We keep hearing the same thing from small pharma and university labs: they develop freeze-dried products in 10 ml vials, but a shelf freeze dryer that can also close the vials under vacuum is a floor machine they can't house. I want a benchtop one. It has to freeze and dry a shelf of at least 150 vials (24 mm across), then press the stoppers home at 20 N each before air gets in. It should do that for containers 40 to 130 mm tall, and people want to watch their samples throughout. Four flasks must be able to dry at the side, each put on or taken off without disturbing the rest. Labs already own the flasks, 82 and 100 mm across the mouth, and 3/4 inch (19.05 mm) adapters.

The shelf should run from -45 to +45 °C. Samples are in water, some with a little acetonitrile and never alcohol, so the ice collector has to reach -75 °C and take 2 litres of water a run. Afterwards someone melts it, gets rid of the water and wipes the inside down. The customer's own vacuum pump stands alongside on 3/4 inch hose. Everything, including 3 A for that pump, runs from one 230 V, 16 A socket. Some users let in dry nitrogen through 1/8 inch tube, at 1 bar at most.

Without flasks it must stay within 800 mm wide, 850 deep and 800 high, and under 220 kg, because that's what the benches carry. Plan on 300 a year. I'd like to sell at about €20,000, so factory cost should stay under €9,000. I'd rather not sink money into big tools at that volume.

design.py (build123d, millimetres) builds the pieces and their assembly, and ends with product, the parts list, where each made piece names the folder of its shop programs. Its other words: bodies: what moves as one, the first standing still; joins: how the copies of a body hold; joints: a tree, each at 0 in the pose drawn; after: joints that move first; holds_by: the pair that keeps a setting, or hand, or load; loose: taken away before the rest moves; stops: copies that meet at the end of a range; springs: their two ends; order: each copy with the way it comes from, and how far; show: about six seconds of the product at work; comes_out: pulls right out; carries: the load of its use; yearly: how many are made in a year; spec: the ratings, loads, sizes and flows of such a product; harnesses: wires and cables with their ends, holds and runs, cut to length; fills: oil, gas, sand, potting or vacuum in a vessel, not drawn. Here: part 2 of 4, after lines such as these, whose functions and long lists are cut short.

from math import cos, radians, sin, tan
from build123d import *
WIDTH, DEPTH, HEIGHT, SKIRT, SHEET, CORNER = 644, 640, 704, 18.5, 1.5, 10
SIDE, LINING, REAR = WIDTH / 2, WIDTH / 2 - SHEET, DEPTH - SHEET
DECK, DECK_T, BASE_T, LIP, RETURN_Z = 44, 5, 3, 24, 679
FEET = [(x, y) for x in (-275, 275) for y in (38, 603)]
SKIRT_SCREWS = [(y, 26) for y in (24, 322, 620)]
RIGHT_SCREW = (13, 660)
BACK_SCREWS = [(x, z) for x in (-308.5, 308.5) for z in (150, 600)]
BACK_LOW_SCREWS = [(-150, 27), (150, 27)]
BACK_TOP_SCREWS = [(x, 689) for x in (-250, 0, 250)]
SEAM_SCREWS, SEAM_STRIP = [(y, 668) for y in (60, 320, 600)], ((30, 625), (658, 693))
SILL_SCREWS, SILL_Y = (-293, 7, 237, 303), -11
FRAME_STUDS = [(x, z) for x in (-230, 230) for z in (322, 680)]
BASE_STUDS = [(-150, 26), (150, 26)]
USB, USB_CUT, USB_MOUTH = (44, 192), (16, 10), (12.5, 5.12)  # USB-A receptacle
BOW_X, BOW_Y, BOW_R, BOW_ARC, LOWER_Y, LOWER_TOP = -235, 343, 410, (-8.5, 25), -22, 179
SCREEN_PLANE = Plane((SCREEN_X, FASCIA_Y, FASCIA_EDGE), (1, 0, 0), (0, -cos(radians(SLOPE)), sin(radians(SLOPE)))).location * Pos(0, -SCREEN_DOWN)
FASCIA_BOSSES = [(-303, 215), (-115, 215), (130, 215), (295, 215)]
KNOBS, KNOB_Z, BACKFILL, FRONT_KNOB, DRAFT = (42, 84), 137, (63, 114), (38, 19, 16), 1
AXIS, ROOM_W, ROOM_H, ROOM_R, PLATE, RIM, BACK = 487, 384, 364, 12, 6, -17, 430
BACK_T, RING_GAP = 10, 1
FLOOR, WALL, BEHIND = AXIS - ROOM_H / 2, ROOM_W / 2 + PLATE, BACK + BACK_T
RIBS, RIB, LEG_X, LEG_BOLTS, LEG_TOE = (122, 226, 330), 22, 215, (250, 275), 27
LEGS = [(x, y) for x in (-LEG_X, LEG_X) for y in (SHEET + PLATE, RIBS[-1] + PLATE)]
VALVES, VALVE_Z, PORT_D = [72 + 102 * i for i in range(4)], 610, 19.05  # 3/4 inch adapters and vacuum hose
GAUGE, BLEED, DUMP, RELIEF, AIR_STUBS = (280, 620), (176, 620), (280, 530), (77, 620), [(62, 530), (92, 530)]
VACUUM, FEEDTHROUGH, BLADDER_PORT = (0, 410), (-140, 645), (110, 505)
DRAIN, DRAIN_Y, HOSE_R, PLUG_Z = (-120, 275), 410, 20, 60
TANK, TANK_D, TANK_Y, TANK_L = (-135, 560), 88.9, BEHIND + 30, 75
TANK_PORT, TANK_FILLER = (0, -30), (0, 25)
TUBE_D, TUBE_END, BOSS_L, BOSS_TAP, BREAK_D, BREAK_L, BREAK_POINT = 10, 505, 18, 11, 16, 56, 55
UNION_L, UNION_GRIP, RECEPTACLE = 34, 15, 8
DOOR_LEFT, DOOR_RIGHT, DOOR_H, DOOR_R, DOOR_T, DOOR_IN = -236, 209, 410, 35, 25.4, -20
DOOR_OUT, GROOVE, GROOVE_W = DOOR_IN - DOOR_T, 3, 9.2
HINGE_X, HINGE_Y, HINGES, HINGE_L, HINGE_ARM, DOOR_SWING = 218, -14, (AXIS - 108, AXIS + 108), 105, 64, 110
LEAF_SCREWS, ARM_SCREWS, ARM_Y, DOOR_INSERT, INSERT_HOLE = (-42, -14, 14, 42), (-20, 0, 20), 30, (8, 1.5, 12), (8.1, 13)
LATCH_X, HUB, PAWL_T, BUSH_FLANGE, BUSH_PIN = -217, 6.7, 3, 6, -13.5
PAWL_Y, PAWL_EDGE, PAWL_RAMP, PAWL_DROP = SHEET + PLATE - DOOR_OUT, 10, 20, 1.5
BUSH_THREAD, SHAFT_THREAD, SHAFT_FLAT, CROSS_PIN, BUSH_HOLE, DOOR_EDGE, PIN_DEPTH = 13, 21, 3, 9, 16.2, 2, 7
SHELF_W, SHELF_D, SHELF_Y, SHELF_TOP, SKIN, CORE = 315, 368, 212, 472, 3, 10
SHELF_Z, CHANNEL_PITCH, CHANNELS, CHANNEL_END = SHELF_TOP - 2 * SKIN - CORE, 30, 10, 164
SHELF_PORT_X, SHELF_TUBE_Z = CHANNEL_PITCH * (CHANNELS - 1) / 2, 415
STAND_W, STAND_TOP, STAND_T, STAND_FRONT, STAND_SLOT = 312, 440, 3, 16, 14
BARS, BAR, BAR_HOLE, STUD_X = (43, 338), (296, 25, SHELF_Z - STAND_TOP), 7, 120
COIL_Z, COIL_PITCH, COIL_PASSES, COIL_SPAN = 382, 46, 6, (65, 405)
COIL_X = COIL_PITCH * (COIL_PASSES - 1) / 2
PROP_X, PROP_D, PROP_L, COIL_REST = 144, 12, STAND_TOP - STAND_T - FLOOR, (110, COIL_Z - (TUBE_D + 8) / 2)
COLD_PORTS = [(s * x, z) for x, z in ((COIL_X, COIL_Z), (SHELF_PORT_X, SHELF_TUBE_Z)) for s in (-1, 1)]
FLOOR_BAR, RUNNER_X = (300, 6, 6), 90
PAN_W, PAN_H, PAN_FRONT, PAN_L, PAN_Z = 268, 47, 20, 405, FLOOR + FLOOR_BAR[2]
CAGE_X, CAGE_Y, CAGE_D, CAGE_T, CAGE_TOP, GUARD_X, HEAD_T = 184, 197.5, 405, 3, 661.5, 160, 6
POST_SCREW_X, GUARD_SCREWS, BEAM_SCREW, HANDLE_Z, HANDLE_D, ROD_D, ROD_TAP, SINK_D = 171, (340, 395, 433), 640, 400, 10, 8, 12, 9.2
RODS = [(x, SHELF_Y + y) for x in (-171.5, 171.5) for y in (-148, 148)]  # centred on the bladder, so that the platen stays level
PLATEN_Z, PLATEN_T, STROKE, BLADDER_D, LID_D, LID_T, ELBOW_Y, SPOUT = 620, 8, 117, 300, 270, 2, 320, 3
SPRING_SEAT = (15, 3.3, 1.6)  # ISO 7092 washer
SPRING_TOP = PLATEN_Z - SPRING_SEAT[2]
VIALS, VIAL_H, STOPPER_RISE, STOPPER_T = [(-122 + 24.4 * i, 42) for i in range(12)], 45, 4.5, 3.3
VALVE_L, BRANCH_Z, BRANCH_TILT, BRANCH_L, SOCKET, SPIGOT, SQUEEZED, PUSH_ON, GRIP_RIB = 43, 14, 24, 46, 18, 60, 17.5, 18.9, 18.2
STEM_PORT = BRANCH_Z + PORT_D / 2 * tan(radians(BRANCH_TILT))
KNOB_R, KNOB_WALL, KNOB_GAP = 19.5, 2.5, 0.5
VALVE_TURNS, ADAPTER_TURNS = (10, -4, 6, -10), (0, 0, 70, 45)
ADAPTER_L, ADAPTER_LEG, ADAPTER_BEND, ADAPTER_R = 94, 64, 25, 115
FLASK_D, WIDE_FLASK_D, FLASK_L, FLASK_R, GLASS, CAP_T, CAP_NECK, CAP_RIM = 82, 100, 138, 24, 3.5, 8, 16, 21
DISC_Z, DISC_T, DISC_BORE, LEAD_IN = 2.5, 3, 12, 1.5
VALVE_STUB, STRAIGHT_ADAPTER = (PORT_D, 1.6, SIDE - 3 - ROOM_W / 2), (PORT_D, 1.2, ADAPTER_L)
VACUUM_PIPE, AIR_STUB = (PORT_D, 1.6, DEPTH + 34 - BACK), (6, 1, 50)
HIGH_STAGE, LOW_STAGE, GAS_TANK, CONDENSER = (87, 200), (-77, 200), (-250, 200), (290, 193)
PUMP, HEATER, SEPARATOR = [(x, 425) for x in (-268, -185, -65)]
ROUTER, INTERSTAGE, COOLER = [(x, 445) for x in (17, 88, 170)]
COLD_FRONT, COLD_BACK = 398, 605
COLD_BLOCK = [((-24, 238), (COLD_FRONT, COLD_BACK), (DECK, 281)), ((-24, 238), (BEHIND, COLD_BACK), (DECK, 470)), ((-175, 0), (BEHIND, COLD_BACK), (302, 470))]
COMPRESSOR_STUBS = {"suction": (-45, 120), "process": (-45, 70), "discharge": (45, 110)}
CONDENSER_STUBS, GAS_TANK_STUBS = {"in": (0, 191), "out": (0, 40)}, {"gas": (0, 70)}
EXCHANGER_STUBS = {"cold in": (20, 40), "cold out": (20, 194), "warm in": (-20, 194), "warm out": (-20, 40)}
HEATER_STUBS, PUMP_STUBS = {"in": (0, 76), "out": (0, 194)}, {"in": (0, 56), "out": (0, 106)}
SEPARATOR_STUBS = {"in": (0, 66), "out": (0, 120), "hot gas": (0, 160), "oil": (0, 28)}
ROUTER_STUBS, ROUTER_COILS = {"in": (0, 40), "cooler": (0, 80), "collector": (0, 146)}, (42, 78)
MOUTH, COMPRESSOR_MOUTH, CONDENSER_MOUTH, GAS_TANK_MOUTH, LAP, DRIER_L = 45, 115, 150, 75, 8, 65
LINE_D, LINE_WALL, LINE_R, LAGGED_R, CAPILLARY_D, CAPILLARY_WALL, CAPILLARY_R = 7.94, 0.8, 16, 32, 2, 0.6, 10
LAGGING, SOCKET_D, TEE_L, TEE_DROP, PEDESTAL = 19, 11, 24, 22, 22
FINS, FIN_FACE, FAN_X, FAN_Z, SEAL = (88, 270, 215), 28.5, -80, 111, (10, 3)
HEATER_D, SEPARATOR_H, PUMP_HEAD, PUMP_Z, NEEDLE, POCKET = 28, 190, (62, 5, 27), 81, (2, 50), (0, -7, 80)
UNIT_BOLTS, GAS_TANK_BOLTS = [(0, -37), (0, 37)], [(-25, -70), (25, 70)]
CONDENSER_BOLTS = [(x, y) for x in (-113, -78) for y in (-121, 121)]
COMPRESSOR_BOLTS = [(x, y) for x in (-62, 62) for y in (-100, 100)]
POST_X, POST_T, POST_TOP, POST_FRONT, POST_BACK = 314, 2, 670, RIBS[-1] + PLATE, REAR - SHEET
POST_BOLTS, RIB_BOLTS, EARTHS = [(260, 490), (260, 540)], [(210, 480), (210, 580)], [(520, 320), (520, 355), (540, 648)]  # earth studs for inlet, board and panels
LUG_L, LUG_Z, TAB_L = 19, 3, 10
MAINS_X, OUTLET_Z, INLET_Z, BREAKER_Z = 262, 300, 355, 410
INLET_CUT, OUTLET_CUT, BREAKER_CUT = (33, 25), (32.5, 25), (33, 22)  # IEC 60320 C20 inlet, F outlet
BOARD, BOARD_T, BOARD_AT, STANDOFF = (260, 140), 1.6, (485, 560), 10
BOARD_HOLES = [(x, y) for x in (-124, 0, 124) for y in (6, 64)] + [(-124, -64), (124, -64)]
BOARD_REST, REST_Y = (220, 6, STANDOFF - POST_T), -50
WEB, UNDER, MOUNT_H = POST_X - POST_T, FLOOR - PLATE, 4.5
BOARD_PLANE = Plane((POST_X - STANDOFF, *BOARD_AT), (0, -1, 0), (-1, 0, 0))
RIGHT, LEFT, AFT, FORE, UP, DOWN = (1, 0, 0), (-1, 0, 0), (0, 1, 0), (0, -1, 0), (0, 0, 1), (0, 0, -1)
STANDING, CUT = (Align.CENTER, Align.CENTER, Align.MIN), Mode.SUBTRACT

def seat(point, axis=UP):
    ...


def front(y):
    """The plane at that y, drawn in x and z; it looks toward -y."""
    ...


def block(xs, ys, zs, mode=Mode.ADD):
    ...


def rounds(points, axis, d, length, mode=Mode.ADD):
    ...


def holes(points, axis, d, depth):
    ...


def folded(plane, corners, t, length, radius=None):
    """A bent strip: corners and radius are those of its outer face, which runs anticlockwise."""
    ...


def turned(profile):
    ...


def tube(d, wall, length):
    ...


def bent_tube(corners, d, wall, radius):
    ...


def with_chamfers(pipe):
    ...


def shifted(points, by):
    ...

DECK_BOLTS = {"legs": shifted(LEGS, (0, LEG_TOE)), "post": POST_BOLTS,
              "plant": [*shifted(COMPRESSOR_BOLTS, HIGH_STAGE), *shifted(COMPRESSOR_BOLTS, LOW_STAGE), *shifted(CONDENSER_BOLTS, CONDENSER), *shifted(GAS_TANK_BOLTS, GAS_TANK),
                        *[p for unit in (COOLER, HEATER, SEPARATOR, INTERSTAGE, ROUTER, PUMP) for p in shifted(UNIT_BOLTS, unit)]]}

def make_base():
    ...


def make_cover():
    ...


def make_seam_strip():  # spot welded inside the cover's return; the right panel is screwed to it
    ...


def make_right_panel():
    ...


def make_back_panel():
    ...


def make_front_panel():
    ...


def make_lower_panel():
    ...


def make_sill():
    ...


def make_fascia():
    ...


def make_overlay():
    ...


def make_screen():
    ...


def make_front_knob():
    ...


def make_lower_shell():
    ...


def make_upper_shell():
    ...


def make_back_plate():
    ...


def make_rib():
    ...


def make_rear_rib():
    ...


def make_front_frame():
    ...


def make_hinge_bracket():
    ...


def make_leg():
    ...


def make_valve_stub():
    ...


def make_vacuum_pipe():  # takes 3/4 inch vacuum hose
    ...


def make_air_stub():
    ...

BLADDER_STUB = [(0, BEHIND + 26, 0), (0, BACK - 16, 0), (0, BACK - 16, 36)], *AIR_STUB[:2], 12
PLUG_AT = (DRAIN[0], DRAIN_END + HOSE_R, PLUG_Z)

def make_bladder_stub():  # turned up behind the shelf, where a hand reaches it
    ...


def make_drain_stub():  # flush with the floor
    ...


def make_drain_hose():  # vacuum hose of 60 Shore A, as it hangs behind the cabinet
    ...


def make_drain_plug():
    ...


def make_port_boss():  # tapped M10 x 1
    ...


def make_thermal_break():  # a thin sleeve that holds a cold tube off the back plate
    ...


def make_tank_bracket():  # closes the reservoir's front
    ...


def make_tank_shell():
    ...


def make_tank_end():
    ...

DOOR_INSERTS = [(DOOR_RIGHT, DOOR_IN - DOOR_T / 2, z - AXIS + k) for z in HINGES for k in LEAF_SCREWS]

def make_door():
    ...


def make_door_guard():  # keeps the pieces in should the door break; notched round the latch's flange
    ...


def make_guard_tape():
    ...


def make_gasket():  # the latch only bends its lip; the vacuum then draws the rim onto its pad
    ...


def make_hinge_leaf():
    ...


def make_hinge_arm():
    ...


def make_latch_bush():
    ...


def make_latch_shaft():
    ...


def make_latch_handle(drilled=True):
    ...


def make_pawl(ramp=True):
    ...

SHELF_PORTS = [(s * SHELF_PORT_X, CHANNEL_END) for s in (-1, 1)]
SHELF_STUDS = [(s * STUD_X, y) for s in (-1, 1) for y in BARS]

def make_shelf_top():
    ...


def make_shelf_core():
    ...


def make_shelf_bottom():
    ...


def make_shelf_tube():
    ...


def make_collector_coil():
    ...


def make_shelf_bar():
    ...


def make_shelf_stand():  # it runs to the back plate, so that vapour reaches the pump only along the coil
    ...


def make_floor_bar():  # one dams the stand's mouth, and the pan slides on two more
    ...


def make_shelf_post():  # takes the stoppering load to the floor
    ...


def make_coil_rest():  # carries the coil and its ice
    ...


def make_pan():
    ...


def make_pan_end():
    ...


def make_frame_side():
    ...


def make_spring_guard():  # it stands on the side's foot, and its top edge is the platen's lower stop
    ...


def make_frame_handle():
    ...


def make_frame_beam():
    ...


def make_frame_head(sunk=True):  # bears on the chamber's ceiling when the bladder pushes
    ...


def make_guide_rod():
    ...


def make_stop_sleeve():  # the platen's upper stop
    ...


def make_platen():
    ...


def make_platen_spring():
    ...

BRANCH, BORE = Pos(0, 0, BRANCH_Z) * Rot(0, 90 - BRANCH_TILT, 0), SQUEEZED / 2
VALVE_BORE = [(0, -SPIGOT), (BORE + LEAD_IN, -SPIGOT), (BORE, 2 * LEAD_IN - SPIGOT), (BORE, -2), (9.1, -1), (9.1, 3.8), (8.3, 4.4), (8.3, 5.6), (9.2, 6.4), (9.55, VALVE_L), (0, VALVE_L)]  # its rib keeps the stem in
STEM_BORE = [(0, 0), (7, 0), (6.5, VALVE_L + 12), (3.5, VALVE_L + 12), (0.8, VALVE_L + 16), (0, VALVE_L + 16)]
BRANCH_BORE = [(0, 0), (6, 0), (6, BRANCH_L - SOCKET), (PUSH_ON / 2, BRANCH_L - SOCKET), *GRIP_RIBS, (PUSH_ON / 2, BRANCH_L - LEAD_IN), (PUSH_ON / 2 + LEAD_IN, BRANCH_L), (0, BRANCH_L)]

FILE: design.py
def make_valve_body():
    with BuildPart() as body:
        add(turned([(0, -SPIGOT), (14, -SPIGOT), (14, 0), (20, 0), (20, VALVE_L), (0, VALVE_L)]))
        with Locations(BRANCH):
            add(turned([(0, 8), (15, 8), (15, BRANCH_L - 11), (16.5, BRANCH_L - 9), (16.5, BRANCH_L - 2), (14.5, BRANCH_L), (0, BRANCH_L)]))
            add(turned(BRANCH_BORE), mode=CUT)
        add(turned(VALVE_BORE), mode=CUT)
    return body.part


def knob_shell(wall):
    with BuildPart() as knob:
        with BuildSketch(Plane.XY.offset(VALVE_L + KNOB_GAP)):
            RegularPolygon(KNOB_R - wall, 8, major_radius=False, rotation=22.5)
        extrude(amount=14 - wall, taper=6)
        split(bisect_by=Plane((20, 0, VALVE_L + 6), z_dir=(-1, 0, -1)).offset(wall))  # the bevel shows where the port points
    return knob.part


def make_valve_knob():
    with BuildPart() as knob:
        add(knob_shell(0))
        add(turned([(0, VALVE_L + 14), (7, VALVE_L + 14), (2.5, VALVE_L + 18.5), (0, VALVE_L + 18.5)]))
        add(knob_shell(KNOB_WALL), mode=CUT)
        add(turned([(0, 0), (8.4, 0), (9.4, 2.5), (9.4, 3.6), (8.3, 4.3), (8.3, 5.7), (9.5, 6.5), (9.95, VALVE_L + 12.5), (0, VALVE_L + 12.5)]))  # the stem
        add(turned(STEM_BORE), mode=CUT)
        holes([(0, 0, STEM_PORT)], RIGHT, 10, 12)
        block((-11, -8.5), (-1, 1), (STEM_PORT - 2, VALVE_L + KNOB_GAP), CUT)  # vent slot
    return knob.part


ADAPTER_CORNER = Pos(0, 0, ADAPTER_LEG) * Rot(0, -ADAPTER_BEND, 0)
BENT_ADAPTER = [(0, 0, 0), (0, 0, ADAPTER_LEG), tuple((ADAPTER_CORNER * Pos(0, 0, ADAPTER_LEG)).position)], PORT_D, 1.2, ADAPTER_R


def make_straight_adapter():
    return with_chamfers(tube(*STRAIGHT_ADAPTER))


def make_bent_adapter():
    return with_chamfers(bent_tube(*BENT_ADAPTER))


def cap_disc(d):  # moulded into the cap, it carries the vacuum to the flask's rim
    return tube(d, (d - DISC_BORE) / 2, DISC_T)


def flask_cap(d):
    """z = 0 is the adapter's end; the flask lies toward +z."""
    r, top, neck = d / 2, CAP_NECK - SOCKET, BORE
    with BuildPart() as cap:
        add(turned([(neck, 2 * LEAD_IN - SOCKET), (neck + LEAD_IN, -SOCKET), (16, -SOCKET), (16, top), (r + 6, top + 3), (r + 6, CAP_RIM), (r + 1, CAP_RIM),
                    (r - 1, CAP_RIM - 2 * LEAD_IN), (r - 1, CAP_T), (7.5, CAP_T), (7.5, 0), (neck, 0)]))
        fillet(cap.edges().filter_by(GeomType.CIRCLE).filter_by(lambda e: e.radius > r + 5).sort_by(Axis.Z)[0], 2)
        add(Pos(0, 0, DISC_Z) * cap_disc(d), mode=CUT)
    return cap.part


def flask(d):
    with BuildPart() as glass:
        for wall, mode in ((0, Mode.ADD), (GLASS, CUT)):
            with BuildSketch(Plane.XZ) as half:
                Rectangle(d / 2 - wall, FLASK_L - wall, align=Align.MIN)
                fillet(half.vertices().group_by(Axis.Y)[-1].sort_by(Axis.X)[-1], FLASK_R - wall)
            revolve(axis=Axis.Z, mode=mode)
    return glass.part


def make_flask_cap():
    return flask_cap(FLASK_D)


def make_wide_flask_cap():
    return flask_cap(WIDE_FLASK_D)


def make_cap_disc():
    return cap_disc(FLASK_D)


def make_wide_cap_disc():
    return cap_disc(WIDE_FLASK_D)


def make_flask():
    return flask(FLASK_D)


def make_wide_flask():
    return flask(WIDE_FLASK_D)


# Lines: each leaves its two stubs toward the back and crosses over at its own depth
def stub(unit, stubs, name, mouth=MOUTH):
    return unit[0] + stubs[name][0], unit[1] + mouth - LAP, DECK + stubs[name][1]


def compressor_stub(unit, name):
    return stub(unit, COMPRESSOR_STUBS, name, COMPRESSOR_MOUTH)


def chamber_stub(x, z):
    return x, TUBE_END - LAP, z


PLAIN, WIDE, FINE = (LINE_D, LINE_WALL, LINE_R), (LINE_D, LINE_WALL, LAGGED_R), (CAPILLARY_D, CAPILLARY_WALL, CAPILLARY_R)


def line(start, end, y, *via, size=PLAIN):
    return [start, *[(x, y, z) for x, z in (start[::2], *via, end[::2])], end], *size


def capillary(start, end, y, x, *via, turns=5, side=40, pitch=2.6):
    """It runs level from start, is wound in a square hank at x, and goes on to end."""
    way = 1 if x > start[0] else -1
    lap = [(x + way * side, 0), (x + way * side, side), (x, side), (x, 0)]
    hank = [(lap[k % 4][0], y + pitch * k / 4, start[2] + lap[k % 4][1]) for k in range(4 * turns)]
    return [start, (start[0], y, start[2]), *hank, *[(u, hank[-1][1], z) for u, z in (*via, end[::2])], end], *FINE


INLINE = {"Drier": stub(CONDENSER, CONDENSER_STUBS, "out", CONDENSER_MOUTH), "Liquid drier": stub(INTERSTAGE, EXCHANGER_STUBS, "warm out"),
          "Hot gas valve": stub(SEPARATOR, SEPARATOR_STUBS, "hot gas")}
OUTLETS = {name: (x, y + DRIER_L, z) for name, (x, y, z) in INLINE.items()}
TEES = {"access": Pos(compressor_stub(LOW_STAGE, "process")), "feed": Pos(chamber_stub(-COIL_X, COIL_Z)),
        "suction": Pos(stub(COOLER, EXCHANGER_STUBS, "cold out")), "vent": Pos(chamber_stub(-SHELF_PORT_X, SHELF_TUBE_Z)) * Rot(0, 180, 0)}
RUNS, BRANCHES = [{name: tuple((place * Pos(0, TEE_L, -drop)).position) for name, place in TEES.items()} for drop in (0, TEE_DROP)]
LINES = {  # in the order in which they are brazed
    "Tank capillary": line(stub(GAS_TANK, GAS_TANK_STUBS, "gas", GAS_TANK_MOUTH), RUNS["access"], 370, size=FINE),
    "High discharge line": line(compressor_stub(HIGH_STAGE, "discharge"), stub(CONDENSER, CONDENSER_STUBS, "in", CONDENSER_MOUTH), 378, (132, 235)),
    "Oil return capillary": line(stub(SEPARATOR, SEPARATOR_STUBS, "oil"), BRANCHES["access"], 490, size=FINE),
    "Low discharge line": line(compressor_stub(LOW_STAGE, "discharge"), stub(SEPARATOR, SEPARATOR_STUBS, "in"), 505),
    "Cooler capillary": capillary(stub(ROUTER, ROUTER_STUBS, "cooler"), stub(COOLER, EXCHANGER_STUBS, "cold in"), 505, 130, (190, 124)),
    "Pump delivery line": line(stub(PUMP, PUMP_STUBS, "out"), stub(HEATER, HEATER_STUBS, "in"), 510, size=WIDE),
    "Separator line": line(stub(SEPARATOR, SEPARATOR_STUBS, "out"), stub(INTERSTAGE, EXCHANGER_STUBS, "warm in"), 516),
    "High suction line": line(stub(INTERSTAGE, EXCHANGER_STUBS, "cold out"), compressor_stub(HIGH_STAGE, "suction"), 530, size=WIDE),
    "Shelf feed line": line(stub(COOLER, EXCHANGER_STUBS, "warm out"), chamber_stub(SHELF_PORT_X, SHELF_TUBE_Z), 535, (SHELF_PORT_X, 150)),
    "Collector return line": line(chamber_stub(COIL_X, COIL_Z), RUNS["suction"], 555),
    "Cooler feed line": line(stub(HEATER, HEATER_STUBS, "out"), stub(COOLER, EXCHANGER_STUBS, "warm in"), 555, size=WIDE),
    "Low suction line": line(BRANCHES["suction"], compressor_stub(LOW_STAGE, "suction"), 555, (120, 164), size=WIDE),
    "High capillary": capillary(OUTLETS["Drier"], stub(INTERSTAGE, EXCHANGER_STUBS, "cold in"), 565, 190),
    "Collector capillary": capillary(stub(ROUTER, ROUTER_STUBS, "collector"), BRANCHES["feed"], 565, 40, (100, 190), (100, COIL_Z - TEE_DROP)),
    "Liquid line": line(OUTLETS["Liquid drier"], stub(ROUTER, ROUTER_STUBS, "in"), 579),
    "Shelf return line": line(RUNS["vent"], stub(PUMP, PUMP_STUBS, "in"), 569, (PUMP[0], SHELF_TUBE_Z), size=WIDE),
    "Hot gas line": line(OUTLETS["Hot gas valve"], RUNS["feed"], 590),
    "Reservoir line": line(BRANCHES["vent"], (TANK[0] + TANK_PORT[0], TANK_Y + TANK_L - 2, TANK[1] + TANK_PORT[1]), 590)}
DEAD_LEGS = ("Hot gas line", "Reservoir line")  # stainless, so that the cold doesn't creep out along them
LAGGED, LOOP = {"High suction": LAGGING, "Low suction": 25}, ("Shelf return", "Pump delivery", "Cooler feed")


def make_line(name):
    return bent_tube(*LINES[name])


# Insulation, which all goes on after brazing and the leak test
def sleeve(name, wall):
    first, *corners, last = LINES[f"{name} line"][0]
    first, last = [(x, y - 2 * LAP, z) for x, y, z in (first, last)]
    return bent_tube([first, *corners, last], LINE_D + 2 * wall, wall, LAGGED_R)


def make_lagging(name):  # it stretches over the compressor's socket, and is glued to the foam block
    with BuildPart() as lagging:
        add(sleeve(name, LAGGED[name]))
        add(cold_block(), mode=CUT)
    return lagging.part


def make_loop_lagging():  # sleeves on the shelf fluid's lines and wraps round heater and pump head, glued into one
    d, start, end = PUMP_HEAD
    with BuildPart() as lagging:
        rounds([(*HEATER, DECK + 10)], UP, HEATER_D + 2 * LAGGING, 210)
        rounds([(PUMP[0], PUMP[1] + start, DECK + PUMP_Z)], AFT, d + 2 * LAGGING, end - start + LAGGING)
        add([sleeve(name, LAGGING) for name in LOOP])
        add([Pos(*HEATER, DECK) * make_fluid_heater(), Pos(*PUMP, DECK) * make_fluid_pump()], mode=CUT)
        holes([stub(PUMP, PUMP_STUBS, name) for name in PUMP_STUBS], AFT, SOCKET_D, LAGGING)
        add(cold_block(), mode=CUT)
    return lagging.part


def cold_block():
    with BuildPart() as foam:
        for box in COLD_BLOCK:
            block(*box)
    return foam.part


def make_insulation():  # foamed in place round the exchangers, the routing valves, the capillaries and the chamber's cold tubes
    with BuildPart() as foam:
        add(cold_block())
        for unit, body in ((ROUTER, make_routing_valves()), (INTERSTAGE, exchanger()), (COOLER, exchanger())):
            add(Pos(*unit, DECK) * body, mode=CUT)
            holes([(*p, DECK) for p in shifted(UNIT_BOLTS, unit)], UP, 12, 9)
        holes([place.position for place in TEES.values()] + [INLINE["Liquid drier"]], AFT, LINE_D + 0.2, TEE_L)
        add([place * tee(LINE_D, CAPILLARY_D) for place in TEES.values()], mode=CUT)
        add(seat(INLINE["Liquid drier"], AFT) * drier(LINE_D), mode=CUT)
        for ports, d, end in ((COLD_PORTS, BREAK_D, BACK + BREAK_L), (COLD_PORTS, TUBE_D, TUBE_END), ([VACUUM], PORT_D, DEPTH)):
            holes([(x, BACK, z) for x, z in ports], AFT, d, end - BACK)
        holes([Vector(*INTERSTAGE, DECK) + POCKET], FORE, NEEDLE[0] + 0.1, NEEDLE[1])
        for corners, d, wall, radius in LINES.values():
            add(bent_tube(corners, d + 0.2, None, radius), mode=CUT)
    return foam.part


def make_condenser_seal():  # closes the gap to the right panel, so that the fan draws room air only
    with BuildPart() as seal:
        with BuildSketch():
            RectangleRounded(*FINS[1:], 3)
            RectangleRounded(FINS[1] - 2 * SEAL[0], FINS[2] - 2 * SEAL[0], 3, mode=CUT)
        extrude(amount=SEAL[1])
    return seal.part


# Electrics
def make_electrics_post():
    bend = 2 * POST_T
    with BuildPart() as post:
        block((POST_X - POST_T, POST_X), (POST_FRONT + bend, POST_BACK - bend), (DECK + bend, POST_TOP))
        add(folded(Plane.XY.offset(460), [(200, POST_FRONT), (POST_X, POST_FRONT), (POST_X, POST_FRONT + 20)], POST_T, 140))
        add(folded(Plane.XY.offset(265), [(POST_X, POST_BACK - 20), (POST_X, POST_BACK), (228, POST_BACK)], POST_T, 180))
        add(folded(front(590), [(236, DECK), (POST_X, DECK), (POST_X, DECK + 20)], POST_T, 120))
        with BuildSketch(front(POST_BACK)):
            for z, size in ((OUTLET_Z, OUTLET_CUT), (INLET_Z, INLET_CUT), (BREAKER_Z, BREAKER_CUT)):
                with Locations((MAINS_X, z)):
                    Rectangle(*size)
        extrude(amount=POST_T, mode=CUT)
        holes([(*p, DECK) for p in POST_BOLTS], UP, 6.6, POST_T)
        holes([(x, POST_FRONT, z) for x, z in RIB_BOLTS], AFT, 6.6, POST_T)
        holes([(BOARD_PLANE.location * Pos(*p)).position for p in BOARD_HOLES], RIGHT, 4.2, STANDOFF)
        holes([(POST_X, *p) for p in EARTHS], LEFT, 4, POST_T)
        block((WEB, POST_X), (590, POST_BACK), (636, POST_TOP), CUT)  # for the right panel's earth tab
    return post.part


def make_board_rest():  # backs the row of terminals
    with BuildPart() as rest:
        Box(*BOARD_REST, align=STANDING)
    return rest.part


def make_control_board():
    with BuildPart() as board:
        with BuildSketch():
            Rectangle(*BOARD)
            with Locations(*BOARD_HOLES):
                Circle(1.6, mode=CUT)
        extrude(amount=BOARD_T)
    return board.part


SWITCH_PORTS = {CONDENSER: (0, 120, BASE_T + FINS[2]), SEPARATOR: (0, 0, BASE_T + SEPARATOR_H)}  # M10 x 1


def foot_and_stubs(xs, ys, bolts, stubs, root, mouth=MOUTH, fine=()):
    """A unit's foot plate, and its sockets for the copper lines."""
    block(xs, ys, (0, BASE_T))
    holes([(*p, 0) for p in bolts], UP, 6.6, BASE_T)
    for name, (x, z) in stubs.items():
        rounds([(x, root, z)], AFT, SOCKET_D, mouth - root)
        holes([(x, mouth, z)], FORE, (CAPILLARY_D if name in fine else LINE_D) + 0.06, LAP)


def make_compressor():
    with BuildPart() as unit:
        with BuildSketch(Plane.XY.offset(22)):
            RectangleRounded(146, 180, 68)
        extrude(amount=172)
        fillet(unit.edges().group_by(Axis.Z)[0] + unit.edges().group_by(Axis.Z)[-1], 32)
        block((-60, 60), (-80, 80), (19, 23))
        rounds([(x, y, BASE_T) for x in (-48, 48) for y in (-68, 68)], UP, 22, 16)  # grommets
        block((-25, 25), (75, 118), (38, 88))  # terminal box with start relay and overload
        foot_and_stubs((-72, 72), (-110, 110), COMPRESSOR_BOLTS, COMPRESSOR_STUBS, 50, COMPRESSOR_MOUTH)
    return unit.part


def make_condenser():
    half, top, inner, guard = FINS[1] / 2, BASE_T + FINS[2], FIN_FACE - FINS[0], FAN_X - 18
    with BuildPart() as unit:
        block((inner, FIN_FACE), (-half, half), (BASE_T, top))
        with Locations(*[(FIN_FACE, y, FAN_Z) for y in range(-120, 121, 10)]):
            Box(8, 5, 190, mode=CUT)
        block((guard, inner), (-105, 105), (BASE_T, top))
        holes([(inner, 0, FAN_Z)], LEFT, 194, inner - guard - 2)
        with BuildSketch(Plane.YZ.offset(guard)):  # finger guard
            with Locations((0, FAN_Z)):
                with GridLocations(10, 0, 20, 1):
                    Rectangle(8, 194)
                Circle(97, mode=Mode.INTERSECT)
        extrude(amount=2, mode=CUT)
        rounds([(guard + 2, 0, FAN_Z)], LEFT, 84, 28)
        rounds([(guard, 0, FAN_Z)], RIGHT, 7, 29)
        holes([SWITCH_PORTS[CONDENSER]], DOWN, 10, 10)
        foot_and_stubs((guard - 26, FIN_FACE), (-half, half), CONDENSER_BOLTS, CONDENSER_STUBS, half, CONDENSER_MOUTH)
    return unit.part


def make_condenser_fan():
    with BuildPart() as fan:
        with PolarLocations(52, 5):
            Box(72, 40, 1.5, rotation=(30, 0, 0))
        Cylinder(22, 22)
        Cylinder(3.55, 22, mode=CUT)
    return fan.part


def exchanger(pocket=False):
    with BuildPart() as unit:
        block((-38, 38), (-22, 18), (PEDESTAL, PEDESTAL + 190))
        fillet(unit.edges().filter_by(Axis.Y), 16)
        block((-20, 20), (-17, 13), (BASE_T, PEDESTAL))
        foot_and_stubs((-38, 38), (-45, 45), UNIT_BOLTS, EXCHANGER_STUBS, 18, fine=["cold in"])
        if pocket:
            holes([POCKET], FORE, NEEDLE[0] + 0.1, NEEDLE[1])
    return unit.part


def canister(d, height, stubs):
    rounds([(0, 0, BASE_T)], UP, d, height)
    fillet(edges().sort_by(Axis.Z)[-1], 8)
    foot_and_stubs((-20, 20), (-45, 45), UNIT_BOLTS, stubs, 0, fine=["oil"])


def make_fluid_heater():
    with BuildPart() as unit:
        canister(HEATER_D, 240, HEATER_STUBS)
    return unit.part


def make_oil_separator():
    with BuildPart() as unit:
        canister(54, SEPARATOR_H, SEPARATOR_STUBS)
        holes([SWITCH_PORTS[SEPARATOR]], DOWN, 10, 10)
    return unit.part


def make_expansion_tank():  # takes the low stage's charge while it stands warm
    with BuildPart() as unit:
        rounds([(0, 0, BASE_T)], UP, 120, 200)
        fillet(unit.edges().filter_by(GeomType.CIRCLE), 25)
        foot_and_stubs((-40, 40), (-80, 80), GAS_TANK_BOLTS, GAS_TANK_STUBS, 0, GAS_TANK_MOUTH, ["gas"])
    return unit.part


def make_routing_valves():
    stem = ROUTER[1] - COLD_FRONT + 1
    with BuildPart() as unit:
        block((-15, 15), (-20, 20), (PEDESTAL, 160))
        block((-10, 10), (-15, 15), (BASE_T, PEDESTAL))
        rounds([(0, 0, z) for z in ROUTER_COILS], FORE, 12, stem)
        rounds([(0, -stem, z) for z in ROUTER_COILS], FORE, 32, 24)  # the coils stay outside the foam
        foot_and_stubs((-20, 20), (-45, 45), UNIT_BOLTS, ROUTER_STUBS, 20, fine=["cooler", "collector"])
    return unit.part


def make_hot_gas_valve():
    with BuildPart() as unit:
        rounds([(0, 0, 0)], AFT, LINE_D, 30)
        block((-9, 9), (30, 52), (-9, 9))
        rounds([(0, 41, 9)], UP, 30, 30)  # coil
        rounds([(0, DRIER_L + LAP, 0)], FORE, SOCKET_D, 30)
        holes([(0, DRIER_L, 0)], AFT, LINE_D + 0.06, LAP)
    return unit.part


def make_fluid_pump():
    d, start, end = PUMP_HEAD
    with BuildPart() as unit:
        rounds([(0, start, PUMP_Z)], FORE, 86, 33)
        rounds([(0, start, PUMP_Z)], AFT, d, end - start)
        block((-25, 25), (-22, 0), (BASE_T, 50))
        foot_and_stubs((-35, 35), (-45, 45), UNIT_BOLTS, PUMP_STUBS, 20)
    return unit.part


def drier(outlet):
    r, socket, end = LINE_D / 2, outlet / 2 + 0.03, DRIER_L + LAP
    return turned([(0, 0), (r, 0), (r, 16), (9.5, 22), (9.5, 54), (socket + 2, 62), (socket + 2, end), (socket, end), (socket, DRIER_L), (0, DRIER_L)])


def make_access_valve():  # the high stage is evacuated and charged here
    return turned([(0, 0), (LINE_D / 2, 0), (LINE_D / 2, 30), (6, 30), (6, 56), (0, 56)])


def tee(run, branch, valve=False):
    """Its tail is brazed into a stub; run and branch both leave toward the back."""
    with BuildPart() as fitting:
        rounds([(0, 0, 0)], AFT, LINE_D, TEE_L)
        block((-7, 7), (TEE_L - LAP, TEE_L + LAP), (-TEE_DROP - 7, 7))
        if valve:  # the low stage is charged here
            rounds([(-7, TEE_L, -TEE_DROP)], LEFT, 12, 26)
        for d, z in ((run, 0), (branch, -TEE_DROP)):
            holes([(0, TEE_L, z)], AFT, d + 0.06, LAP)
    return fitting.part


def make_hose_union():
    return turned([(3, 0), (6, 0), (6, UNION_L), (3, UNION_L), (3, UNION_L - UNION_GRIP), (2, UNION_L - UNION_GRIP), (2, UNION_GRIP), (3, UNION_GRIP)])


def make_air_restrictor():  # meters the room air, so that the platen comes down at about 25 mm/s
    return turned([(0.3, -10), (3, -10), (3, 0), (4.5, 0), (4.5, 16), (2, 16), (2, -8), (0.3, -8)])


def screwed_in(d, length, tail=0):
    """A round unit with an M10 x 1 nose."""
    with BuildPart() as unit:
        rounds([(0, 0, 0)], DOWN, 10, 8)
        if tail:
            rounds([(0, 0, 0)], DOWN, 8, tail)
        with BuildSketch():
            RegularPolygon(8.5, 6, major_radius=False)
        extrude(amount=7)
        if length:
            rounds([(0, 0, 7)], UP, d, length)
    return unit.part


def solenoid_valve(sides):
    with BuildPart() as unit:
        add(screwed_in(28, 50))
        for side in sides:
            rounds([(0, 0, 16)], (side, 0, 0), 10, 24)
    return unit.part


AIR_INLET = (-8, -6, -36)


def front_valve(ports):
    with BuildPart() as unit:
        block((-14, 14), (-14, 14), (-24, 0))
        rounds([(0, 0, 0)], UP, 10, 6.5)  # M10 x 0.75
        rounds([(*p, -24) for p in [(0, 8), (8, -6), AIR_INLET[:2]][:ports]], DOWN, 10, 12)
        holes([AIR_INLET], UP, 6, 10)
        holes([(0, 0, 6.5)], DOWN, 6.1, 20)
        holes([(0, 0, -3.4)], DOWN, 14.2, 10.2)
    return unit.part


def make_front_valve_stem():
    with BuildPart() as stem:
        rounds([(0, 0, -13.5)], UP, 14, 10)
        rounds([(0, 0, -3.5)], UP, 6, 25)
        block((-4, 4), (2, 4), (7, 22), CUT)
    return stem.part


def make_knob_clip():
    with BuildPart() as clip:
        add(tube(10.1, 0.4, 4))
        block((-1, 1), (0, 6), (0, 4), CUT)
    return clip.part


def make_backfill_port():  # takes 1/8 inch tubing; its orifice keeps the flow within what the relief valve passes
    return turned([(1.59, 4), (5, 4), (6.5, 2), (6.5, 0), (5, 0), (5, -22), (1.59, -22), (1.59, -12), (0.75, -12), (0.75, -8), (1.59, -8)])


def snap_in(cut, depth, t, mouth):
    """A panel part with a bezel, a mouth and two catches, which close behind a panel of thickness t."""
    w, h = cut[0] / 2 - 0.05, cut[1] / 2 - 0.05
    with BuildPart() as unit:
        block((-w - 1.5, w + 1.5), (-h - 1.5, h + 1.5), (0, 1.2))
        block((-w, w), (-h, h), (-depth, 0))
        with BuildSketch(Plane.YZ):
            Polygon((-h, -t - 5), (h, -t - 5), (h + 0.6, -t), (-h - 0.6, -t), align=None)
        extrude(amount=w / 2, both=True)
        with Locations((0, 0, 1.2)):
            Box(*mouth, depth, mode=CUT)
    return unit.part


def make_elbow():
    with BuildPart() as elbow:
        rounds([(0, 0, -LID_T - 1)], UP, 13, 1)
        rounds([(0, 0, -LID_T)], UP, 8, LID_T + HEAD_T)
        rounds([(0, 0, SPOUT)], AFT, 4.6, 20)
        holes([(0, 0, -LID_T - 1)], UP, 4, LID_T + HEAD_T)
        holes([(0, 0, SPOUT)], AFT, 3, 20)
    return elbow.part


def make_earth_lug():
    with BuildPart() as lug:
        add(tube(8, 1.85, 1))
        block((3, 9), (-2, 2), (0, 1))
        rounds([(8, 0, LUG_Z - 0.5)], RIGHT, 5, LUG_L - 8)
    return lug.part


def make_earth_tab():
    with BuildPart() as tab:
        Box(10, 12, 0.8, align=STANDING)
        Box(6.3, 0.8, TAB_L, align=STANDING)
    return tab.part


def make_grommet():
    return turned([(7.5, -2.5), (13, -2.5), (13, 0), (11, 0), (11, SHEET), (12, SHEET), (10.5, SHEET + 3), (7.5, SHEET + 3)])


def make_tie_mount():
    with BuildPart() as mount:
        Box(19, 19, 1.2, align=STANDING)
        Box(9, 8, MOUNT_H, align=STANDING)
        block((-2.5, 2.5), (-4, 4), (1.2, 3), CUT)
    return mount.part


def sensor(length, width, height):
    with BuildPart() as unit:
        Box(length, width, height, align=STANDING)
    return unit.part


def make_vial():  # 10 ml, crimp 20 neck
    return turned([(0, 0), (11, 0), (12, 1), (12, 31), (8.2, 36), (8.2, VIAL_H - 3.6), (10, VIAL_H - 3.6), (10, VIAL_H), (6.3, VIAL_H), (6.3, 35.5), (11, 30.5), (11, 1.2), (0, 1.2)])


def make_stopper():  # its bead rests on the rim while the sample dries
    with BuildPart() as stopper:
        add(turned([(0, 0), (4, 0), (4, -8.5), (6, -8.5), (6.45, -7.5), (6.45, -STOPPER_RISE), (7, -STOPPER_RISE), (7, -4), (6.45, -3.5), (6.45, 0), (9.5, 0), (9.5, STOPPER_T), (0, STOPPER_T)]))
        block((-2, 2), (0, 8), (-9, -2), CUT)  # vapour slot
    return stopper.part


def make_foot():  # a spanner reaches its hexagon under the skirt
    with BuildPart() as foot:
        add(turned([(0, 0), (19, 0), (20, 2), (20, 7), (9, 10), (5, 10), (5, 56), (0, 56)]))
        add(Pos(0, 0, 10) * nut(10, 13, 6))
    return foot.part


def screw(d, length, head, height):
    with BuildPart() as piece:
        rounds([(0, 0, 0)], UP, head, height)
        fillet(piece.edges().sort_by(Axis.Z)[-1], height * 0.7)
        with Locations((0, 0, height)):  # cross recess
            Box(d, d / 5, height, mode=CUT)
            Box(d / 5, d, height, mode=CUT)
        rounds([(0, 0, 0)], DOWN, d, length)
    return piece.part


def make_flange_nut():
    with BuildPart() as piece:
        add(nut(5, 8, 5))
        add(turned([(2.5, 0), (5.9, 0), (5.9, 1), (3.9, 1.8), (2.5, 1.8)]))
    return piece.part


def make_flange_bolt():
    with BuildPart() as piece:
        add(make_flange_nut())
        rounds([(0, 0, -8)], UP, 5, 13)
    return piece.part


def nut(d, flats, height):
    with BuildPart() as piece:
        with BuildSketch():
            RegularPolygon(flats / 2, 6, major_radius=False)
            Circle(d / 2, mode=CUT)
        extrude(amount=height)
    return piece.part


def weld_stud(length):
    return turned([(0, 0), (3.25, 0), (3.25, 1), (2.5, 1), (2.5, length), (0, length)])


def pin(d, length):
    return turned([(0, 0), (d / 2, 0), (d / 2, length), (0, length)])


LATCH = Plane((LATCH_X, DOOR_OUT, AXIS), RIGHT, FORE).location
KNOB_PLACES = [Plane((x, LOWER_Y + SHEET, KNOB_Z), RIGHT, FORE).location for x in KNOBS]
KNOB_POSES = [place * Rot(0, 0, turn) for place, turn in zip(KNOB_PLACES, (0, 90))]
VALVE_PLACES = [Plane((-SIDE, y, VALVE_Z), DOWN, LEFT).location * Rot(0, 0, turn) for y, turn in zip(VALVES, VALVE_TURNS)]
SOCKETS = [place * BRANCH * Pos(0, 0, BRANCH_L - SOCKET) * Rot(0, 0, turn) for place, turn in zip(VALVE_PLACES, ADAPTER_TURNS)]
CAPS = [place * Pos(0, 0, ADAPTER_L) for place in SOCKETS[:2]] + [place * ADAPTER_CORNER * Pos(0, 0, ADAPTER_LEG) for place in SOCKETS[2:]]
CAGE_SIDES = [Pos(0, CAGE_Y) * Rot(0, 0, turn) for turn in (0, 180)]
CAGE_FRONT, CAGE_BACK = CAGE_Y - CAGE_D / 2, CAGE_Y + CAGE_D / 2
FAN_AT = (CONDENSER[0] + FAN_X, CONDENSER[1], DECK + FAN_Z)
BOSSES = [*[seat((WALL, y, z), RIGHT) for y, z in (GAUGE, BLEED, DUMP)], seat((FEEDTHROUGH[0], BEHIND, FEEDTHROUGH[1]), AFT),
          seat((TANK[0] + TANK_FILLER[0], TANK_Y + TANK_L + BASE_T, TANK[1] + TANK_FILLER[1]), AFT), seat((WALL, *RELIEF), RIGHT)]
PROBES = [(-60, SHELF_Y + SHELF_D / 2 - 14, SHELF_TOP), (-COIL_X, BACK - 60, COIL_Z + TUBE_D / 2)]
SAMPLE_PROBE, SAMPLE_SIZE = (-100, 100, SHELF_TOP), (2.5, 16, 2)  # it lies on the shelf until it is set in a vial
NEEDLE_PLACE = seat(Vector(*INTERSTAGE, DECK) + POCKET, FORE)
STUB_ENDS = [*[((ROOM_W / 2 + AIR_STUB[2], *p), RIGHT) for p in AIR_STUBS],
             *[(Vector(BLADDER_PORT[0], 0, BLADDER_PORT[1]) + BLADDER_STUB[0][k], way) for k, way in ((0, AFT), (-1, UP))]]
UNIONS = [seat(*place) * Pos(0, 0, -UNION_GRIP) for place in STUB_ENDS]
TILT = (0, SHELF_Y + SHELF_D / 2 - 12, PLATEN_Z + PLATEN_T)
MAINS = [Plane((MAINS_X, POST_BACK, z), LEFT, AFT).location for z in (INLET_Z, OUTLET_Z, BREAKER_Z)]
EARTH_PLACES = [Plane((WEB, *p), way, LEFT).location for p, way in zip(EARTHS, (AFT, UP, AFT))]
TABS = {"Cover-1": ((240, 580, HEIGHT - SHEET), DOWN), "Right panel-1": ((LINING, 612, 647), LEFT), "Back panel-1": ((230, REAR, 640), FORE)}
TIES = {  # what each mount sticks on, where, that face's normal, the way and radius of its bundle
    "mains": ("Electrics post-1", (WEB, 575, 440), LEFT, DOWN, 4), "outlet tie": ("Electrics post-1", (WEB, 545, 400), LEFT, DOWN, 3),
    "power 1": ("Electrics post-1", (WEB, 455, 390), LEFT, DOWN, 8), "coils 1": ("Electrics post-1", (WEB, 360, 440), LEFT, DOWN, 3),
    "control 1": ("Electrics post-1", (WEB, 360, 655), LEFT, FORE, 4),
    "power 2": ("Lower shell-1", (165, 385, UNDER), DOWN, LEFT, 7), "power 3": ("Lower shell-1", (40, 385, UNDER), DOWN, LEFT, 5),
    "power 4": ("Lower shell-1", (-75, 385, UNDER), DOWN, LEFT, 5), "power 5": ("Lower shell-1", (-150, 385, UNDER), DOWN, LEFT, 5),
    "coils 2": ("Lower shell-1", (150, 352, UNDER), DOWN, LEFT, 3), "coils 3": ("Lower shell-1", (0, 352, UNDER), DOWN, LEFT, 3),
    "sensors 2": ("Back plate-1", (-10, BEHIND, 635), AFT, LEFT, 3), "control 2": ("Upper shell-1", (WALL, 176, 540), RIGHT, DOWN, 2),
    "sensors 1": ("Back plate-1", (120, BEHIND, 635), AFT, LEFT, 3), "bladder": ("Upper shell-1", (120, 390, AXIS + ROOM_H / 2 + PLATE), UP, AFT, 3),
    "control 3": ("Front panel-1", (295, SHEET, 300), AFT, DOWN, 2), "control 4": ("Front panel-1", (80, SHEET, 200), AFT, LEFT, 2),
    "control 5": ("Front panel-1", (-90, SHEET, 190), AFT, LEFT, 2), "hoses 1": ("Base-1", (140, 60, DECK), UP, RIGHT, 6), "hoses 2": ("Front panel-1", (265, SHEET, 330), AFT, UP, 6)}
SADDLE = (FEEDTHROUGH[0], BACK, 530)

if __name__ == "__main__":
    bolt, panel_screw, small_screw, tapping_screw = make_flange_bolt(), screw(4, 8, 8, 3.1), screw(3, 6, 5.6, 2.4), screw(4.2, 9.5, 8, 3.4)
    hinge_screw, small_nut, foot_nut, valve_nut = screw(5, 20, 9.5, 3.7), nut(5, 8, 4.7), nut(10, 17, 8), nut(10, 16, 5)
    foot, leg, rib, boss, compressor = make_foot(), make_leg(), make_rib(), make_port_boss(), make_compressor()
    valve_body, valve_knob, cap, glass, vial, stopper = make_valve_body(), make_valve_knob(), make_flask_cap(), make_flask(), make_vial(), make_stopper()
    assembly = Compound(children=[
        Location() * make_base(),  # Base-1
        *[Pos(*p) * foot for p in FEET],  # Foot
        *[Pos(*p, DECK - DECK_T - 8) * foot_nut for p in FEET],  # Foot nut
        *[Pos(*p, DECK) * leg for p in LEGS],  # Leg
        *[Pos(*p, DECK + BASE_T) * bolt for p in DECK_BOLTS["legs"]],  # Leg bolt
        *[seat((x, y + BASE_T, z), AFT) * bolt for x, y in LEGS for z in LEG_BOLTS],  # Chamber bolt
        Location() * make_cover(),  # Cover-1
        Location() * make_seam_strip(),  # Seam strip-1
        *[seat((SIDE, *p), RIGHT) * tapping_screw for p in SEAM_SCREWS],  # Seam screw
        Location() * make_right_panel(),  # Right panel-1
        Location() * make_back_panel(),  # Back panel-1
        *[seat((side * SIDE, *p), (side, 0, 0)) * panel_screw for side in (-1, 1) for p in SKIRT_SCREWS],  # Skirt screw
        *[seat((x, DEPTH, z), AFT) * panel_screw for x, z in BACK_LOW_SCREWS],  # Back screw
        *[seat((x, DEPTH, z), AFT) * tapping_screw for x, z in BACK_SCREWS + BACK_TOP_SCREWS],  # Flange screw
        seat((SIDE, *RIGHT_SCREW), RIGHT) * tapping_screw,  # Corner screw-1
        *[seat((x, SHEET, z), AFT) * weld_stud(16) for x, z in FRAME_STUDS + BASE_STUDS],  # Panel stud
        Location() * make_front_panel(),  # Front panel-1
        *[seat((x, SHEET + t, z), AFT) * make_flange_nut() for studs, t in ((FRAME_STUDS, PLATE), (BASE_STUDS, DECK_T)) for x, z in studs],  # Panel nut
        Location() * make_lower_panel(),  # Lower panel-1
        Pos(0, 0, SKIRT) * make_sill(),  # Sill-1
        *[seat((x, SILL_Y, SKIRT), DOWN) * tapping_screw for x in SILL_SCREWS],  # Sill screw
        Location() * make_fascia(),  # Fascia-1
        *[seat((x, SHEET, z), AFT) * screw(4.2, 13, 8, 3.4) for x, z in FASCIA_BOSSES],  # Fascia screw
        SCREEN_PLANE * make_overlay(),  # Control overlay-1
        SCREEN_PLANE * make_screen(),  # Touch screen-1
        KNOB_PLACES[0] * front_valve(3),  # Stoppering valve-1
        KNOB_POSES[0] * make_front_valve_stem(),  # Stoppering valve stem-1
        KNOB_PLACES[0] * seat(AIR_INLET, DOWN) * make_air_restrictor(),  # Air restrictor-1
        KNOB_PLACES[1] * front_valve(2),  # Release valve-1
        KNOB_POSES[1] * make_front_valve_stem(),  # Release valve stem-1
        *[place * Pos(0, 0, 8.5) * make_knob_clip() for place in KNOB_POSES],  # Knob clip
        *[place * Pos(0, 0, 7.5) * make_front_knob() for place in KNOB_POSES],  # Front knob
        *[place * Pos(0, 0, SHEET) * valve_nut for place in KNOB_PLACES],  # Valve nut
        seat((BACKFILL[0], LOWER_Y, BACKFILL[1]), FORE) * make_backfill_port(),  # Backfill port-1
        seat((BACKFILL[0], LOWER_Y + SHEET, BACKFILL[1]), AFT) * valve_nut,  # Backfill nut-1
        Plane((-SIDE, *USB), FORE, LEFT).location * snap_in(USB_CUT, 20, SHEET, USB_MOUTH),  # USB socket-1
        Pos(0, 0, AXIS) * Rot(0, 180, 0) * make_lower_shell(),  # Lower shell-1
        Pos(0, 0, AXIS) * make_upper_shell(),  # Upper shell-1
        Pos(0, BACK) * make_back_plate(),  # Back plate-1
        Pos(0, SHEET) * make_front_frame(),  # Front frame-1
        *[Pos(0, y) * rib for y in RIBS[:-1]],  # Rib
        Pos(0, RIBS[-1]) * make_rear_rib(),  # Rear rib-1
        *[Pos(HINGE_X - 5.8 - PLATE, 0, z) * make_hinge_bracket() for z in HINGES],  # Hinge bracket
        *[seat((-ROOM_W / 2, y, VALVE_Z), LEFT) * make_valve_stub() for y in VALVES],  # Valve stub
        *[seat((ROOM_W / 2, y, z), RIGHT) * make_air_stub() for y, z in AIR_STUBS],  # Air stub
        Pos(BLADDER_PORT[0], 0, BLADDER_PORT[1]) * make_bladder_stub(),  # Bladder stub-1
        *[place * make_hose_union() for place in UNIONS],  # Hose union
        *[seat((x, BACK, z), AFT) * make_thermal_break() for x, z in COLD_PORTS],  # Thermal break
        *[place * boss for place in BOSSES],  # Port boss
        seat((VACUUM[0], BACK, VACUUM[1]), AFT) * make_vacuum_pipe(),  # Vacuum pipe-1
        Pos(DRAIN[0], 0) * make_drain_stub(),  # Drain stub-1
        Pos(DRAIN[0], 0) * make_drain_hose(),  # Drain hose-1
        seat(PLUG_AT, DOWN) * make_drain_plug(),  # Drain plug-1
        Location() * make_insulation(),  # Insulation-1
        Pos(TANK[0], BEHIND, TANK[1]) * make_tank_bracket(),  # Reservoir bracket-1
        seat((TANK[0], TANK_Y, TANK[1]), AFT) * make_tank_shell(),  # Reservoir shell-1
        Pos(TANK[0], TANK_Y + TANK_L, TANK[1]) * make_tank_end(),  # Reservoir end-1
        BOSSES[0] * Pos(0, 0, BOSS_L) * screwed_in(33, 60),  # Vacuum gauge-1
        BOSSES[1] * Pos(0, 0, BOSS_L) * solenoid_valve([1]),  # Bleed valve-1
        BOSSES[2] * Pos(0, 0, BOSS_L) * solenoid_valve([-1, 1]),  # Dump valve-1
        BOSSES[3] * Pos(0, 0, BOSS_L) * screwed_in(15, 10, BOSS_L + BACK_T + RECEPTACLE),  # Feedthrough-1
        BOSSES[4] * Pos(0, 0, BOSS_L) * screwed_in(0, 0),  # Filler cap-1
        BOSSES[5] * Pos(0, 0, BOSS_L) * screwed_in(20, 18),  # Relief valve-1
        Pos(0, 0, AXIS) * make_door(),  # Door-1
        *[Plane(((DOOR_LEFT + DOOR_RIGHT) / 2, DOOR_OUT, AXIS + side * (DOOR_H / 2 - 10)), RIGHT, FORE).location * make_guard_tape() for side in (-1, 1)],  # Guard tape
        Pos(0, 0, AXIS) * make_door_guard(),  # Door guard-1

        Plane((0, DOOR_IN - GROOVE, AXIS), LEFT, AFT).location * make_gasket(),  # Door gasket-1
        *[Pos(HINGE_X, HINGE_Y, z) * make_hinge_leaf() for z in HINGES],  # Hinge leaf
        *[Pos(HINGE_X, HINGE_Y, z) * make_hinge_arm() for z in HINGES],  # Hinge arm
        *[Pos(0, 0, AXIS) * seat(p, LEFT) * tube(*DOOR_INSERT) for p in DOOR_INSERTS],  # Door insert
        *[Pos(3, 0, AXIS) * seat(p, RIGHT) * screw(5, 12, 9.5, 3.7) for p in DOOR_INSERTS],  # Door screw
        *[seat((HINGE_X + 5.8, ARM_Y, z + k), RIGHT) * hinge_screw for z in HINGES for k in ARM_SCREWS],  # Hinge screw
        LATCH * make_latch_bush(),  # Latch bush-1
        LATCH * Pos(0, BUSH_PIN, BUSH_FLANGE - 12) * pin(4, 12),  # Bush pin-1
        LATCH * Pos(0, 0, -DOOR_T - 8) * nut(16, 24, 8),  # Bush nut-1
        LATCH * make_latch_shaft(),  # Latch shaft-1
        LATCH * Pos(0, 0, BUSH_FLANGE + 0.1) * tube(18, 3.75, 0.5),  # Wave washer-1
        LATCH * Pos(0, 0, HUB) * make_latch_handle(),  # Latch handle-1
        LATCH * seat((-15, 0, HUB + CROSS_PIN), RIGHT) * pin(3, 30),  # Handle pin-1
        LATCH * Pos(0, 0, -PAWL_Y) * make_pawl(),  # Pawl-1
        *[LATCH * Pos(0, 0, z) * nut(8, 13, 4) for z in (-PAWL_Y, -PAWL_Y - PAWL_T - 4)],  # Pawl nut
        Pos(0, SHELF_Y, SHELF_Z) * make_shelf_bottom(),  # Shelf bottom-1
        Pos(0, SHELF_Y, SHELF_Z + SKIN) * make_shelf_core(),  # Shelf core-1
        Pos(0, SHELF_Y, SHELF_TOP - SKIN) * make_shelf_top(),  # Shelf top-1
        *[Pos(x, 0) * make_shelf_tube() for x, y in SHELF_PORTS],  # Shelf tube
        *[seat((*p, SHELF_Z), DOWN) * weld_stud(30) for p in SHELF_STUDS],  # Shelf stud
        *[seat((*p, STAND_TOP - STAND_T), DOWN) * small_nut for p in SHELF_STUDS],  # Shelf nut
        *[Pos(0, y, STAND_TOP) * make_shelf_bar() for y in BARS],  # Shelf bar
        Location() * make_shelf_stand(),  # Shelf stand-1
        *[Pos(x, y, FLOOR) * make_shelf_post() for x in (-PROP_X, PROP_X) for y in BARS],  # Shelf post
        seat((-STAND_W / 2, *COIL_REST), RIGHT) * make_coil_rest(),  # Coil rest-1
        *[Pos(0, STAND_FRONT + STAND_T, FLOOR) * place * make_floor_bar() for place in (Pos(0, FLOOR_BAR[1] / 2), *[Pos(x, FLOOR_BAR[1] + FLOOR_BAR[0] / 2) * Rot(0, 0, 90) for x in (-RUNNER_X, RUNNER_X)])],  # Floor bar
        Pos(0, 0, COIL_Z) * make_collector_coil(),  # Collector coil-1
        Pos(0, PAN_FRONT, PAN_Z) * make_pan(),  # Drain pan-1
        *[Pos(0, y, PAN_Z) * make_pan_end() for y in (PAN_FRONT, PAN_FRONT + PAN_L - SHEET)],  # Pan end
        *[Pos(*p) * sensor(6, 20, 4) for p in PROBES],  # Temperature probe
        Pos(*SAMPLE_PROBE) * sensor(*SAMPLE_SIZE),  # Sample probe-1
        NEEDLE_PLACE * pin(*NEEDLE),  # Interstage probe-1
        *[place * make_frame_side() for place in CAGE_SIDES],  # Frame side
        *[place * make_spring_guard() for place in CAGE_SIDES],  # Spring guard
        *[seat((side * POST_SCREW_X, y, z), way) * small_screw for y, way in ((CAGE_FRONT, FORE), (CAGE_BACK, AFT)) for side in (-1, 1) for z in GUARD_SCREWS],  # Guard screw
        Pos(0, CAGE_FRONT + 12, HANDLE_Z) * make_frame_handle(),  # Frame handle-1
        Pos(0, CAGE_FRONT) * make_frame_beam(),  # Frame beam-1
        *[seat((side * POST_SCREW_X, CAGE_FRONT - CAGE_T, BEAM_SCREW), FORE) * small_screw for side in (-1, 1)],  # Beam screw
        Pos(0, CAGE_Y, CAGE_TOP) * make_frame_head(),  # Frame head-1
        *[Pos(*p, CAGE_TOP + HEAD_T) * turned([(0, 0), (4.48, 0), (2, -2.48), (2, -16), (0, -16)]) for p in RODS],  # Head screw
        *[Pos(*p, FLOOR) * make_guide_rod() for p in RODS],  # Guide rod
        *[Pos(*p, FLOOR + CAGE_T) * make_platen_spring() for p in RODS],  # Platen spring
        *[Pos(*p, SPRING_TOP) * tube(*SPRING_SEAT) for p in RODS],  # Seat washer
        *[Pos(*p, PLATEN_Z + PLATEN_T) * make_stop_sleeve() for p in RODS],  # Stop sleeve
        Pos(0, 0, PLATEN_Z) * make_platen(),  # Platen-1
        Pos(*TILT) * sensor(24, 12, 10),  # Tilt sensor-1
